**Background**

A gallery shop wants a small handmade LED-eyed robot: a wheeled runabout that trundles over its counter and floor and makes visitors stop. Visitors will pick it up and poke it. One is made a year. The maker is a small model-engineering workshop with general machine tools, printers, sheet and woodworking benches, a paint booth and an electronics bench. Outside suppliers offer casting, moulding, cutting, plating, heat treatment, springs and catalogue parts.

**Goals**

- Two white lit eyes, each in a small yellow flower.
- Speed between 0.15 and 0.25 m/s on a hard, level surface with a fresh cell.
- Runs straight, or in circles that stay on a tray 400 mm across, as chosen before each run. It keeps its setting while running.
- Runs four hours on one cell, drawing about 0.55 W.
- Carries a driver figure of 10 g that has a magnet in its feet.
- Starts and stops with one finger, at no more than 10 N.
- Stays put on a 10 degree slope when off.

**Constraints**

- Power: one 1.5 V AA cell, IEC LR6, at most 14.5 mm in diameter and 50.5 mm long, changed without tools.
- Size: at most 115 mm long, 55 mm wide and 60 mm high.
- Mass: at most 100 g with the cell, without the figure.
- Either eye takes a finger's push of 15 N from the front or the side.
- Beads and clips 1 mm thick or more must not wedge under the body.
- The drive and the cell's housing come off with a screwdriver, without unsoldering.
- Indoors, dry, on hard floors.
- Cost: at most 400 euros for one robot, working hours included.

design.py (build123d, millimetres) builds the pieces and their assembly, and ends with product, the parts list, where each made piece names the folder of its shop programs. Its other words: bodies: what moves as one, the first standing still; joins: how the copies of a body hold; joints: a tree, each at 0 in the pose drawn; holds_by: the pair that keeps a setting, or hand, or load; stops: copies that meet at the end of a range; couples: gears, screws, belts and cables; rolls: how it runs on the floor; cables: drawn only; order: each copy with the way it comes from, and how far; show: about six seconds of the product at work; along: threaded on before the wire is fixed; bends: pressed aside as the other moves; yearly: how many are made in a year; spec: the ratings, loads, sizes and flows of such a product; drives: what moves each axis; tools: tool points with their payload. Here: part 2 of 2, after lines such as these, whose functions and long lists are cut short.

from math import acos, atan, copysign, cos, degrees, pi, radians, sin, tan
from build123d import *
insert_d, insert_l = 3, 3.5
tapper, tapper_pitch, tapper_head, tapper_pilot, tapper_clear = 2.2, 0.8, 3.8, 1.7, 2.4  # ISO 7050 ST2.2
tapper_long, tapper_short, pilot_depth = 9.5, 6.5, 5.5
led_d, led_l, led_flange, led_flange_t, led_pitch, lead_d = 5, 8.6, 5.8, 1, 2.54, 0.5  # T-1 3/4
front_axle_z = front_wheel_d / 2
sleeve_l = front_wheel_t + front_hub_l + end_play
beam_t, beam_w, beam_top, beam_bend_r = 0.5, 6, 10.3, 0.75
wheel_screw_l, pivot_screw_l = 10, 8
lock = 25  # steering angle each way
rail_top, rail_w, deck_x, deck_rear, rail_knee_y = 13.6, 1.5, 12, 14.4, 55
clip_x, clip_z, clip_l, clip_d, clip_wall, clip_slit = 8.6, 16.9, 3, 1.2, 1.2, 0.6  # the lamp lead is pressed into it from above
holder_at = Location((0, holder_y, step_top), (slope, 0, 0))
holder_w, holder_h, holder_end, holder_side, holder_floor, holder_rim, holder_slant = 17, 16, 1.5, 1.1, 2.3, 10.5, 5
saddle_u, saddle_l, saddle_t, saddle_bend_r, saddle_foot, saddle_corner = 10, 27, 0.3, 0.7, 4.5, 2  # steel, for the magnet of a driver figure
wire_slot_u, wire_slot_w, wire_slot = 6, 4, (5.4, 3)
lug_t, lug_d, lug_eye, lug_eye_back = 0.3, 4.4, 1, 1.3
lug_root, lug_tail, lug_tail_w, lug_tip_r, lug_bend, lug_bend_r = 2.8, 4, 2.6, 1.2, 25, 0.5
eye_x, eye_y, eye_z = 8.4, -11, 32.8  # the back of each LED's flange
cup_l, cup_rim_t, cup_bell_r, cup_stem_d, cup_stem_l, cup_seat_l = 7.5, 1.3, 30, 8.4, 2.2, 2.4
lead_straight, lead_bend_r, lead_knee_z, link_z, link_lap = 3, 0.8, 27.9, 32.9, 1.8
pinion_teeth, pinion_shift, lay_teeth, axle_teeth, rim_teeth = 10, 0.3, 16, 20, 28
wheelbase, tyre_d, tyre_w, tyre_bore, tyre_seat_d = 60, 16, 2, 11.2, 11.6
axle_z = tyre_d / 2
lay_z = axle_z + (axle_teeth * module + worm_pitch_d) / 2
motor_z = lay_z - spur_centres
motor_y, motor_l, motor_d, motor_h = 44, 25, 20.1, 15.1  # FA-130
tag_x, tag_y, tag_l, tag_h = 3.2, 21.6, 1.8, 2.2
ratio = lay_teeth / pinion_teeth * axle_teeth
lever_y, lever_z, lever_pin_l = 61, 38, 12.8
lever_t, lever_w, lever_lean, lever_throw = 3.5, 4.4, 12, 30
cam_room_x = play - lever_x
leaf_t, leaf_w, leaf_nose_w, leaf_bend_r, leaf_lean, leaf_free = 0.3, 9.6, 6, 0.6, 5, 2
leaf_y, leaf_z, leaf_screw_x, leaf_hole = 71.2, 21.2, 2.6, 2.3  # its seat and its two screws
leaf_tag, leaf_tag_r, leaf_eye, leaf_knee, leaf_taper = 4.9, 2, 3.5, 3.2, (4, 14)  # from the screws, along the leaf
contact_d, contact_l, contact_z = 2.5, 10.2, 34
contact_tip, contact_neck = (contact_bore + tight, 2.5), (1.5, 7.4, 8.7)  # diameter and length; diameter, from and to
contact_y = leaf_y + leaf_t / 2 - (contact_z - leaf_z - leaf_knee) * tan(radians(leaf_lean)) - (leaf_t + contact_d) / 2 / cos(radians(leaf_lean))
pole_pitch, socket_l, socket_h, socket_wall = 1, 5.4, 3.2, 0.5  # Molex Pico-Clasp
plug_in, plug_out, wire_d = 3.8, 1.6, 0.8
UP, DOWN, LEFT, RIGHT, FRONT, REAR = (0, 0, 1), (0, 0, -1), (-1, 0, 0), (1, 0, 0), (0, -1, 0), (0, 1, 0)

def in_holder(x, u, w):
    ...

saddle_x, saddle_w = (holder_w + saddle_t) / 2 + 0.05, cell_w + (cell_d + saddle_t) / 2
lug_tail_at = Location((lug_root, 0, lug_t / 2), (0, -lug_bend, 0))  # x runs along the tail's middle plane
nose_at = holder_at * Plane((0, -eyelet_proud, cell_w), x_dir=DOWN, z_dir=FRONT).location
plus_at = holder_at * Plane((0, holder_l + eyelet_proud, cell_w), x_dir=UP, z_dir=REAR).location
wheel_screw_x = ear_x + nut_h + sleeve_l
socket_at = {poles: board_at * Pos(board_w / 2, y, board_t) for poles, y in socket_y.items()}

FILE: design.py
def wire(finish, *points):
    """A lead through points on the frame, each passed in the direction of its two neighbours."""
    points = [Vector(p) for p in points]
    steps = [(b - a).normalized() for a, b in zip(points, points[1:])]
    ways = [(a + b).normalized() for a, b in zip(steps[:1] + steps, steps + steps[-1:])]
    return {"d": wire_d, "finish": finish, "through": [["frame", list(p), list(way)] for p, way in zip(points, ways)]}


def pole(poles, n):
    """The last two points of a lead that runs straight into pole n of a plug."""
    return [(socket_at[poles] * Pos(x, (n - (poles + 1) / 2) * pole_pitch, (socket_h - socket_wall) / 2)).position for x in (plug_out + 0.6, plug_out)]


def lug_eye_on(end, side):
    """Where a lead lies on a solder lug's tail: side is 1 for its outer face, -1 for the one toward the wall."""
    return (end * lug_tail_at * Pos(lug_tail - lug_eye_back, 0, side * lug_t / 2)).position


def made(folder, material, finish, **more):
    return {"folder": folder, "material": material, "finish": finish, **more}


def tapping_screw(length):
    return {"bought": f"ISO 7050 countersunk tapping screw ST2.2x{length}", "material": "steel", "finish": "zinc steel",
            "threads": [{"male": True, "d": tapper, "pitch": -tapper_pitch, "from": [0, 0, -1.1], "to": [0, 0, -length]}]}


def put(*copies, way, travel):
    return {"put": list(copies), "from": list(way), "travel": travel}


def front_wheel_steps(n, side):
    """Screw, sleeve, wheel and outer nut are locked together, then bolted to the ear."""
    inward, outward = (-side, 0, 0), (side, 0, 0)
    return [{"group": f"stub axle {n}", "steps": [{"put": [f"Wheel screw-{n}"]}, put(f"Wheel sleeve-{n}", way=inward, travel=12),
                                                   put(f"Front wheel-{n}", way=inward, travel=12), put(f"Nut-{2 * n - 1}", way=inward, travel=8)]},
            put(f"@stub axle {n}", way=outward, travel=8), put(f"Nut-{2 * n}", way=inward, travel=6)]


holder_up, holder_back = Plane(holder_at).z_dir, Plane(holder_at).y_dir
grey, black = "#8c8d90 paint", "#1b1a1f plastic"
motor = "brushed DC motor FA-130 with knurled shaft end, 1.5 V, 7000 rpm at 0.59 mN m, stall 2.55 mN m and 2.2 A"
lamp = "LED 5 mm white, 3 V 20 mA, one of a matched pair, leads bent"
connector = "Molex Pico-Clasp {}, {} poles at 1 mm, keyed, friction lock, 2 A"
gear_efficiency = 0.38
tag_top = motor_z + motor_h / 2 + tag_h

product = {
    "name": "LED-eyed runabout robot",
    "yearly": 1,
    "pieces": {
        "Chassis": made("chassis", "ABS", grey),
        "Plough": made("plough", "ABS", "#3d5488 plastic"),
        "Saddle": made("saddle", "stainless steel 430", grey, flexible=True),
        "Steering beam": made("steering_beam", "stainless steel 420", "stainless steel"),
        "Tab washer": made("tab_washer", "stainless steel 304", "stainless steel"),
        "Front wheel": made("front_wheel", "ABS", grey),
        "Wheel sleeve": made("wheel_sleeve", "brass C360", "brass"),
        "Gearbox left": made("gearbox_left", "ABS", black),
        "Gearbox right": made("gearbox_right", "ABS", black),
        "Pinion": made("pinion", "acetal (POM)", "white plastic"),
        "Lay gear": made("lay_gear", "PA6", "white plastic"),
        "Worm shaft": made("worm_shaft", "brass C360", "brass"),
        "Bush": made("bush", "acetal (POM)", "white plastic"),
        "Rear axle": made("rear_axle", "stainless steel 303", "stainless steel"),
        "Axle gear": made("axle_gear", "acetal (POM)", "white plastic"),
        "Rear wheel": made("rear_wheel", "ABS", "#8c8d90 plastic"),
        "Tyre": made("tyre", "rubber NR", "dark grey rubber"),
        "Switch lever": made("switch_lever", "ABS", "#8c8d90 plastic"),
        "Lever pin": made("lever_pin", "brass C360", "brass"),
        "Contact leaf": made("contact_leaf", "phosphor bronze", "bronze", flexible=True),
        "Contact pin": made("contact_pin", "brass C360", "brass"),
        "Cell holder": made("cell_holder", "ABS", black),
        "Solder lug": made("solder_lug", "brass C260", "tin"),
        "Eyelet": made("eyelet", "brass C260", "nickel", set=True),
        "Cell spring": made("cell_spring", "spring steel", "nickel"),
        "Eye cup": made("eye_cup", "acrylic", "#d6c53c plastic"),
        "Converter": made("converter", "FR4", "green"),
        "Foam tape": made("foam_tape", "foam", "white foam"),
        "Motor": {"bought": motor, "material": "steel", "finish": "zinc steel", "grams": 16},
        "Motor shaft": {"bought": motor, "material": "steel", "finish": "steel", "grams": 1},
        "Capacitor": {"bought": "ceramic capacitor 100 nF 50 V, axial", "material": "ceramic", "finish": "#c98a2e plastic", "grams": 0.1},
        "LED left": {"bought": lamp, "material": "epoxy", "finish": "white", "grams": 0.3},
        "LED right": {"bought": lamp, "material": "epoxy", "finish": "white", "grams": 0.3},
        "Cell": {"bought": "CELL AA", "finish": "#9a9aa0 paint", "grams": 23},
        "Holder socket": {"bought": connector.format("side-entry header", 3), "material": "PA6", "finish": black, "grams": 0.1},
        "Holder plug": {"bought": connector.format("crimp housing", 3), "material": "PA6", "finish": black, "grams": 0.1},
        "Gearbox socket": {"bought": connector.format("side-entry header", 4), "material": "PA6", "finish": black, "grams": 0.1},
        "Gearbox plug": {"bought": connector.format("crimp housing", 4), "material": "PA6", "finish": black, "grams": 0.1},
        "Pivot screw": {"bought": f"ISO7045 M2x{pivot_screw_l}"},
        "Wheel screw": {"bought": f"ISO7045 M2x{wheel_screw_l}"},
        "Leaf screw": {"bought": f"TAPPING {tapper}x{tapper_short}"},
        "Long screw": tapping_screw(tapper_long),
        "Short screw": tapping_screw(tapper_short),
        "Insert": {"bought": f"INSERT M2x{insert_l}"},
        "Nut": {"bought": "ISO4032 M2"},
        "Locknut": {"bought": "ISO10511 M2"},
        "Washer": {"bought": "ISO7089 M2"},
        "Wave washer": {"bought": "DIN137 M2"},
    },
    "bodies": {
        "frame": ["Chassis-1"],
        "front axle": ["Steering beam-1", "Wheel screw-1", "Wheel screw-2", "Wheel sleeve-1", "Wheel sleeve-2", "Nut-1", "Nut-2", "Nut-3", "Nut-4"],
        "left wheel": ["Front wheel-1"],
        "right wheel": ["Front wheel-2"],
        "rear wheelset": ["Rear axle-1", "Axle gear-1", "Rear wheel-1", "Rear wheel-2", "Tyre-1", "Tyre-2"],
        "lay shaft": ["Worm shaft-1", "Lay gear-1"],
        "rotor": ["Motor shaft-1", "Pinion-1"],
        "lever": ["Switch lever-1"],
    },
    "joins": [
        ["Pinion-1", "Motor shaft-1", "press"], ["Lay gear-1", "Worm shaft-1", "press"],
        ["Axle gear-1", "Rear axle-1", "press"], ["Rear wheel-1", "Rear axle-1", "press"], ["Rear wheel-2", "Rear axle-1", "press"],
        ["Tyre-1", "Rear wheel-1", "press"], ["Tyre-2", "Rear wheel-2", "press"],  # stretched over the lip
        ["Lever pin-1", "Gearbox left-1", "press"], ["Contact pin-1", "Gearbox left-1", "press"],
        ["Capacitor-1", "Motor-1", "solder"],
        ["Eyelet-1", "Cell holder-1", "press"], ["Eyelet-2", "Cell holder-1", "press"],
        ["Cell spring-1", "Eyelet-1", "solder"],  # its end coil, round the spigot: lead-free soft solder, flux washed off, before the eyelet is fitted
        ["Eyelet-1", "Solder lug-1", "stake"], ["Eyelet-2", "Solder lug-2", "stake"],
        ["LED left-1", "Solder lug-1", "solder"], ["LED right-1", "Solder lug-1", "solder"], ["LED left-1", "LED right-1", "solder"],
        ["Eye cup-1", "LED left-1", "glue"], ["Eye cup-2", "LED right-1", "glue"],
        ["Eye cup-1", "Cell holder-1", "glue"], ["Eye cup-2", "Cell holder-1", "glue"],
        ["Foam tape-1", "Cell holder-1", "glue"], ["Converter-1", "Foam tape-1", "glue"],  # self-adhesive
        ["Holder socket-1", "Converter-1", "solder"], ["Gearbox socket-1", "Converter-1", "solder"],
        ["Holder plug-1", "Holder socket-1", "press"], ["Gearbox plug-1", "Gearbox socket-1", "press"],
        ["Saddle-1", "Cell holder-1", "snap"],
        ["Insert-1", "Chassis-1", "press"],  # knurled and melted in
    ],
    "joints": [
        {"name": "drive", "type": "hinge", "on": "frame", "moves": "rear wheelset", "at": [0, wheelbase, axle_z], "axis": RIGHT},
        {"name": "worm", "type": "hinge", "on": "frame", "moves": "lay shaft", "at": [0, wheelbase, lay_z], "axis": REAR},
        {"name": "motor", "type": "hinge", "on": "frame", "moves": "rotor", "at": [0, motor_y, motor_z], "axis": REAR},
        {"name": "steering", "type": "hinge", "on": "frame", "moves": "front axle", "at": [0, 0, beam_top], "axis": UP, "range": [-lock, lock],
         "holds_by": ["Wave washer-1", "Steering beam-1"]},
        {"name": "left wheel", "type": "hinge", "on": "front axle", "moves": "left wheel", "at": [sleeve_l / 2 - wheel_screw_x, 0, front_axle_z], "axis": RIGHT},
        {"name": "right wheel", "type": "hinge", "on": "front axle", "moves": "right wheel", "at": [wheel_screw_x - sleeve_l / 2, 0, front_axle_z], "axis": RIGHT},
        {"name": "switch", "type": "hinge", "on": "frame", "moves": "lever", "at": [0, lever_y, lever_z], "axis": LEFT, "range": [0, lever_throw],
         "holds_by": ["Contact leaf-1", "Switch lever-1"]},
    ],
    "stops": [
        {"joint": "steering", "at": -lock, "between": ["Steering beam-1", "Plough-1"]},
        {"joint": "steering", "at": lock, "between": ["Steering beam-1", "Plough-1"]},
        {"joint": "switch", "at": 0, "between": ["Switch lever-1", "Gearbox left-1"]},
        {"joint": "switch", "at": lever_throw, "between": ["Switch lever-1", "Gearbox left-1"]},
    ],
    "couples": [
        {"follows": "worm", "drive": "drive", "ratio": axle_teeth, "between": ["Worm shaft-1", "Axle gear-1"]},
        {"follows": "motor", "drive": "worm", "ratio": -lay_teeth / pinion_teeth, "between": ["Pinion-1", "Lay gear-1"]},
    ],
    "bends": [["Contact leaf-1", "Switch lever-1"]],
    "rolls": {"along": FRONT, "driven_by": "drive",
              "wheels": [["drive", "Tyre-1"], ["drive", "Tyre-2"], ["left wheel", "Front wheel-1"], ["right wheel", "Front wheel-2"]]},
    # 7000 rpm through 32 to 1 is 219 rpm at the axle, and 0.18 m/s on the floor. Behind cell and fuse the motor stalls at 1.5 mN m.
    "drives": [{"joint": "drive", "by": ["Motor-1", "Motor shaft-1"], "rated": round(0.00059 * ratio * gear_efficiency, 4),
                "peak": round(0.0015 * ratio * gear_efficiency, 4), "speed": round(7000 * 6 / ratio)}],
    "tools": [{"on": "Saddle-1", "at": in_holder(0, saddle_u + saddle_l / 2, saddle_w), "payload_kg": 0.01}],
    # Rail 1.5 V: the AA cell, 0.37 A on a level floor and 1.4 A stalled, by the holder's plug to the board, and by the gearbox's plug through the lever switch,
    #   which is the stop. The motor, with 100 nF across its tags, hangs on the same plug behind a resettable fuse that holds 0.5 A and trips by 1 A:
    #   the tyres slip at 0.42 A, so only a held wheel trips it. There is no brake, encoder or sensor.
    # Rail 3.1 V: the board's self-starting step-up converter, 25 mA through one resistor and the red lead to both anodes; the cathodes return by the nose lug.
    # All leads are AWG 28, soldered to their part before it is fitted and crimped into a plug of 2 A.
    "cables": [
        wire("light grey plastic", lug_eye_on(nose_at, -1), in_holder(0, 0, wire_slot_w), in_holder(0, holder_end, wire_slot_w), in_holder(-1.2, 3.8, wire_slot_w),
             in_holder(-3.6, 4.7, wire_slot_w), in_holder(-7, 4.9, wire_slot_w), (-9.3, 3.6, 20.5), (-9.7, 6.5, 18.6), (-9.4, 10.5, 16.8), (-8.8, 16, 16.9), (-8.5, 22, 19.2),
             (-5.9, 25.1, 20.7), (0, 25.4, 20.7), (8.8, 25.4, 20.9), (11.8, 26.4, 21.1), (13, 28.9, 21.3), (12, 31.1, 21.4), *pole(3, 1)),  # nose lug to board
        wire("red plastic", lug_eye_on(plus_at, 1), (-2.6, 54.3, 43.5), (-7.2, 54.6, 40.7), (-9.7, 52.3, 35.8), (-9.1, 42, 27.5), (-8.9, 33, 23.1), (-8.5, 28.3, 21),
             (-5.6, 26.4, 20), (0.2, 27.4, 20.5), (9.2, 25.5, 19.6), (11.6, 26.8, 20.2), (12.1, 28.6, 20.9), (11.3, 30.2, 21.3), *pole(3, 2)),  # plus lug to board
        wire("#b8203e plastic", (-0.4, -7.2, link_z), (1.2, -7.2, 27.8), (3.8, -6.8, 24.3), (8, -5.7, 20.4), (9.7, -4.2, 19), (10.2, -2.1, 17.9), (9.5, 2, 17.1),
             (clip_x, deck_rear - clip_l - 1, clip_z), (clip_x, deck_rear + 1, clip_z), (9.7, 21.5, 17.3), (11.7, 26.5, 17.5), (12, 28.8, 19.1), (11.1, 29.8, 20.3), *pole(3, 3)),  # anodes to board
        wire("red plastic", (0, leaf_y + leaf_t, leaf_z - leaf_eye), (0.6, 73.7, 18), (2.8, 75.7, 19.2), (6.3, 75.4, 21.2), (7.8, 72, 23), (7.5, 62, 24.2), (8, 52, 24.4),
             (11.4, 45.6, 23.8), (12.2, 42.7, 23.5), (11.3, 40.9, 23.3), *pole(4, 1)),  # leaf to board
        wire("red plastic", (sum(contact_neck[1:]) / 2 - cam_room_x, contact_y + contact_neck[0] / 2, contact_z), (4.1, 73, 33.9), (5.4, 75.4, 32.8), (7.3, 75.5, 31), (8.4, 72.6, 28.9),
             (7.3, 62, 25.6), (8.4, 52, 25.6), (12.2, 45.6, 24.4), (13.3, 42.3, 23.7), (12, 39.9, 23.2), *pole(4, 2)),  # contact pin to board
        wire("red plastic", (tag_x, tag_y, tag_top + wire_d / 2), (5, 21.6, 20.6), (9.5, 21.9, 20.5), (13.3, 24.2, 20), (14, 29, 19.4), (13.9, 34.6, 20.3), (12.3, 37.6, 22.1), *pole(4, 3)),  # motor to board
        wire("black plastic", (-tag_x, tag_y, tag_top + wire_d / 2), (-1, 22.8, 20.6), (4, 23.2, 20.7), (9.3, 23.3, 20.6), (12.3, 25, 19.5), (13, 29, 18.7), (12.8, 34.2, 20.2), (11.6, 36.5, 21.9), *pole(4, 4)),  # motor to board
    ],
    "order": [
        {"put": ["Chassis-1"]},
        put("Insert-1", way=UP, travel=10), put("Pivot screw-1", way=UP, travel=12),
        {"group": "front axle", "steps": [{"put": ["Steering beam-1"]}, *front_wheel_steps(1, -1), *front_wheel_steps(2, 1)]},
        put("Washer-1", way=DOWN, travel=6), put("@front axle", way=DOWN, travel=12),
        put("Wave washer-1", way=DOWN, travel=6), put("Tab washer-1", way=DOWN, travel=6), put("Locknut-1", way=DOWN, travel=6),
        {"group": "gearbox", "steps": [
            {"put": ["Gearbox left-1"]},
            {"group": "axle", "steps": [{"put": ["Rear axle-1"]}, put("Axle gear-1", way=LEFT, travel=18)]},
            {"group": "worm shaft", "steps": [{"put": ["Worm shaft-1"]}, put("Lay gear-1", way=FRONT, travel=10),
                                              put("Bush-1", way=FRONT, travel=5), put("Bush-2", way=REAR, travel=5)]},
            {"group": "motor", "steps": [{"put": ["Motor-1", "Motor shaft-1"]}, put("Pinion-1", way=REAR, travel=8), put("Capacitor-1", way=UP, travel=5),
                                         put("@worm shaft", way=UP, travel=10)]},
            put("@axle", way=RIGHT, travel=16), put("@motor", way=RIGHT, travel=16),
            put("Lever pin-1", way=RIGHT, travel=10), put("Switch lever-1", way=RIGHT, travel=12), put("Contact pin-1", way=RIGHT, travel=10),
            put("Gearbox right-1", way=RIGHT, travel=16),
            put("Long screw-1", "Long screw-2", way=RIGHT, travel=14),
            put("Contact leaf-1", way=REAR, travel=8), put("Leaf screw-1", "Leaf screw-2", way=REAR, travel=10),
            {"group": "left rear wheel", "steps": [{"put": ["Rear wheel-1"]}, put("Tyre-1", way=RIGHT, travel=8)]},
            {"group": "right rear wheel", "steps": [{"put": ["Rear wheel-2"]}, put("Tyre-2", way=LEFT, travel=8)]},
            put("@left rear wheel", way=LEFT, travel=8), put("@right rear wheel", way=RIGHT, travel=8)]},
        put("@gearbox", way=DOWN, travel=55),
        put("Long screw-5", "Long screw-6", way=DOWN, travel=12),
        {"put": ["Plough-1"], "path": [[0, 0, -12]]},
        put("Long screw-3", "Long screw-4", way=DOWN, travel=16),
        # The lugs get their leads and LEDs, and the front eyelet its spring, in a jig, away from the plastic; the holder's three crimps click into their plug last
        {"group": "holder", "steps": [
            {"put": ["Cell holder-1"]},
            {"group": "eyes", "steps": [{"put": ["Solder lug-1"]}, put("LED left-1", way=FRONT, travel=10), put("LED right-1", way=FRONT, travel=10)]},
            put("@eyes", way=FRONT, travel=16), put("Solder lug-2", way=holder_back, travel=5),
            {"group": "minus contact", "steps": [{"put": ["Eyelet-1"]}, put("Cell spring-1", way=holder_back, travel=6)]},
            put("@minus contact", way=holder_back, travel=8), put("Eyelet-2", way=-holder_back, travel=8),
            put("Eye cup-1", "Eye cup-2", way=FRONT, travel=10),
            {"group": "board", "steps": [{"put": ["Converter-1"]}, put("Holder socket-1", "Gearbox socket-1", way=-holder_up, travel=5)]},
            put("Foam tape-1", way=-holder_up, travel=6), put("@board", way=-holder_up, travel=8)]},
        put("@holder", way=holder_up, travel=25),
        put("Short screw-1", "Short screw-2", "Short screw-3", way=holder_up, travel=22),
        put("Holder plug-1", "Gearbox plug-1", way=RIGHT, travel=8),
        put("Cell-1", way=holder_up, travel=20), put("Saddle-1", way=holder_up, travel=16),
    ],
    "show": [
        {"move": {"switch": lever_throw}, "light": False, "seconds": 0.5},
        {"move": {"switch": 0}, "seconds": 0.5},
        {"light": True, "seconds": 0.4},
        {"move": {"drive": 720}, "seconds": 2, "steady": True},
        {"move": {"steering": lock}, "seconds": 0.7},
        {"move": {"steering": -lock}, "seconds": 1},
        {"move": {"steering": 0}, "seconds": 0.6},
        {"move": {"drive": 1080}, "seconds": 1, "steady": True},
    ],
    "spec": {"grams": 86, "volts": 1.5, "watts": 0.55, "run_hours": 4, "size": [46.6, None, None],
             "loads": [{"on": "Eye cup-1", "newtons": 15, "way": way, "at": [-eye_x, eye_y - led_flange_t - cup_l, eye_z]} for way in (REAR, RIGHT)]},  # a wall, a finger
}
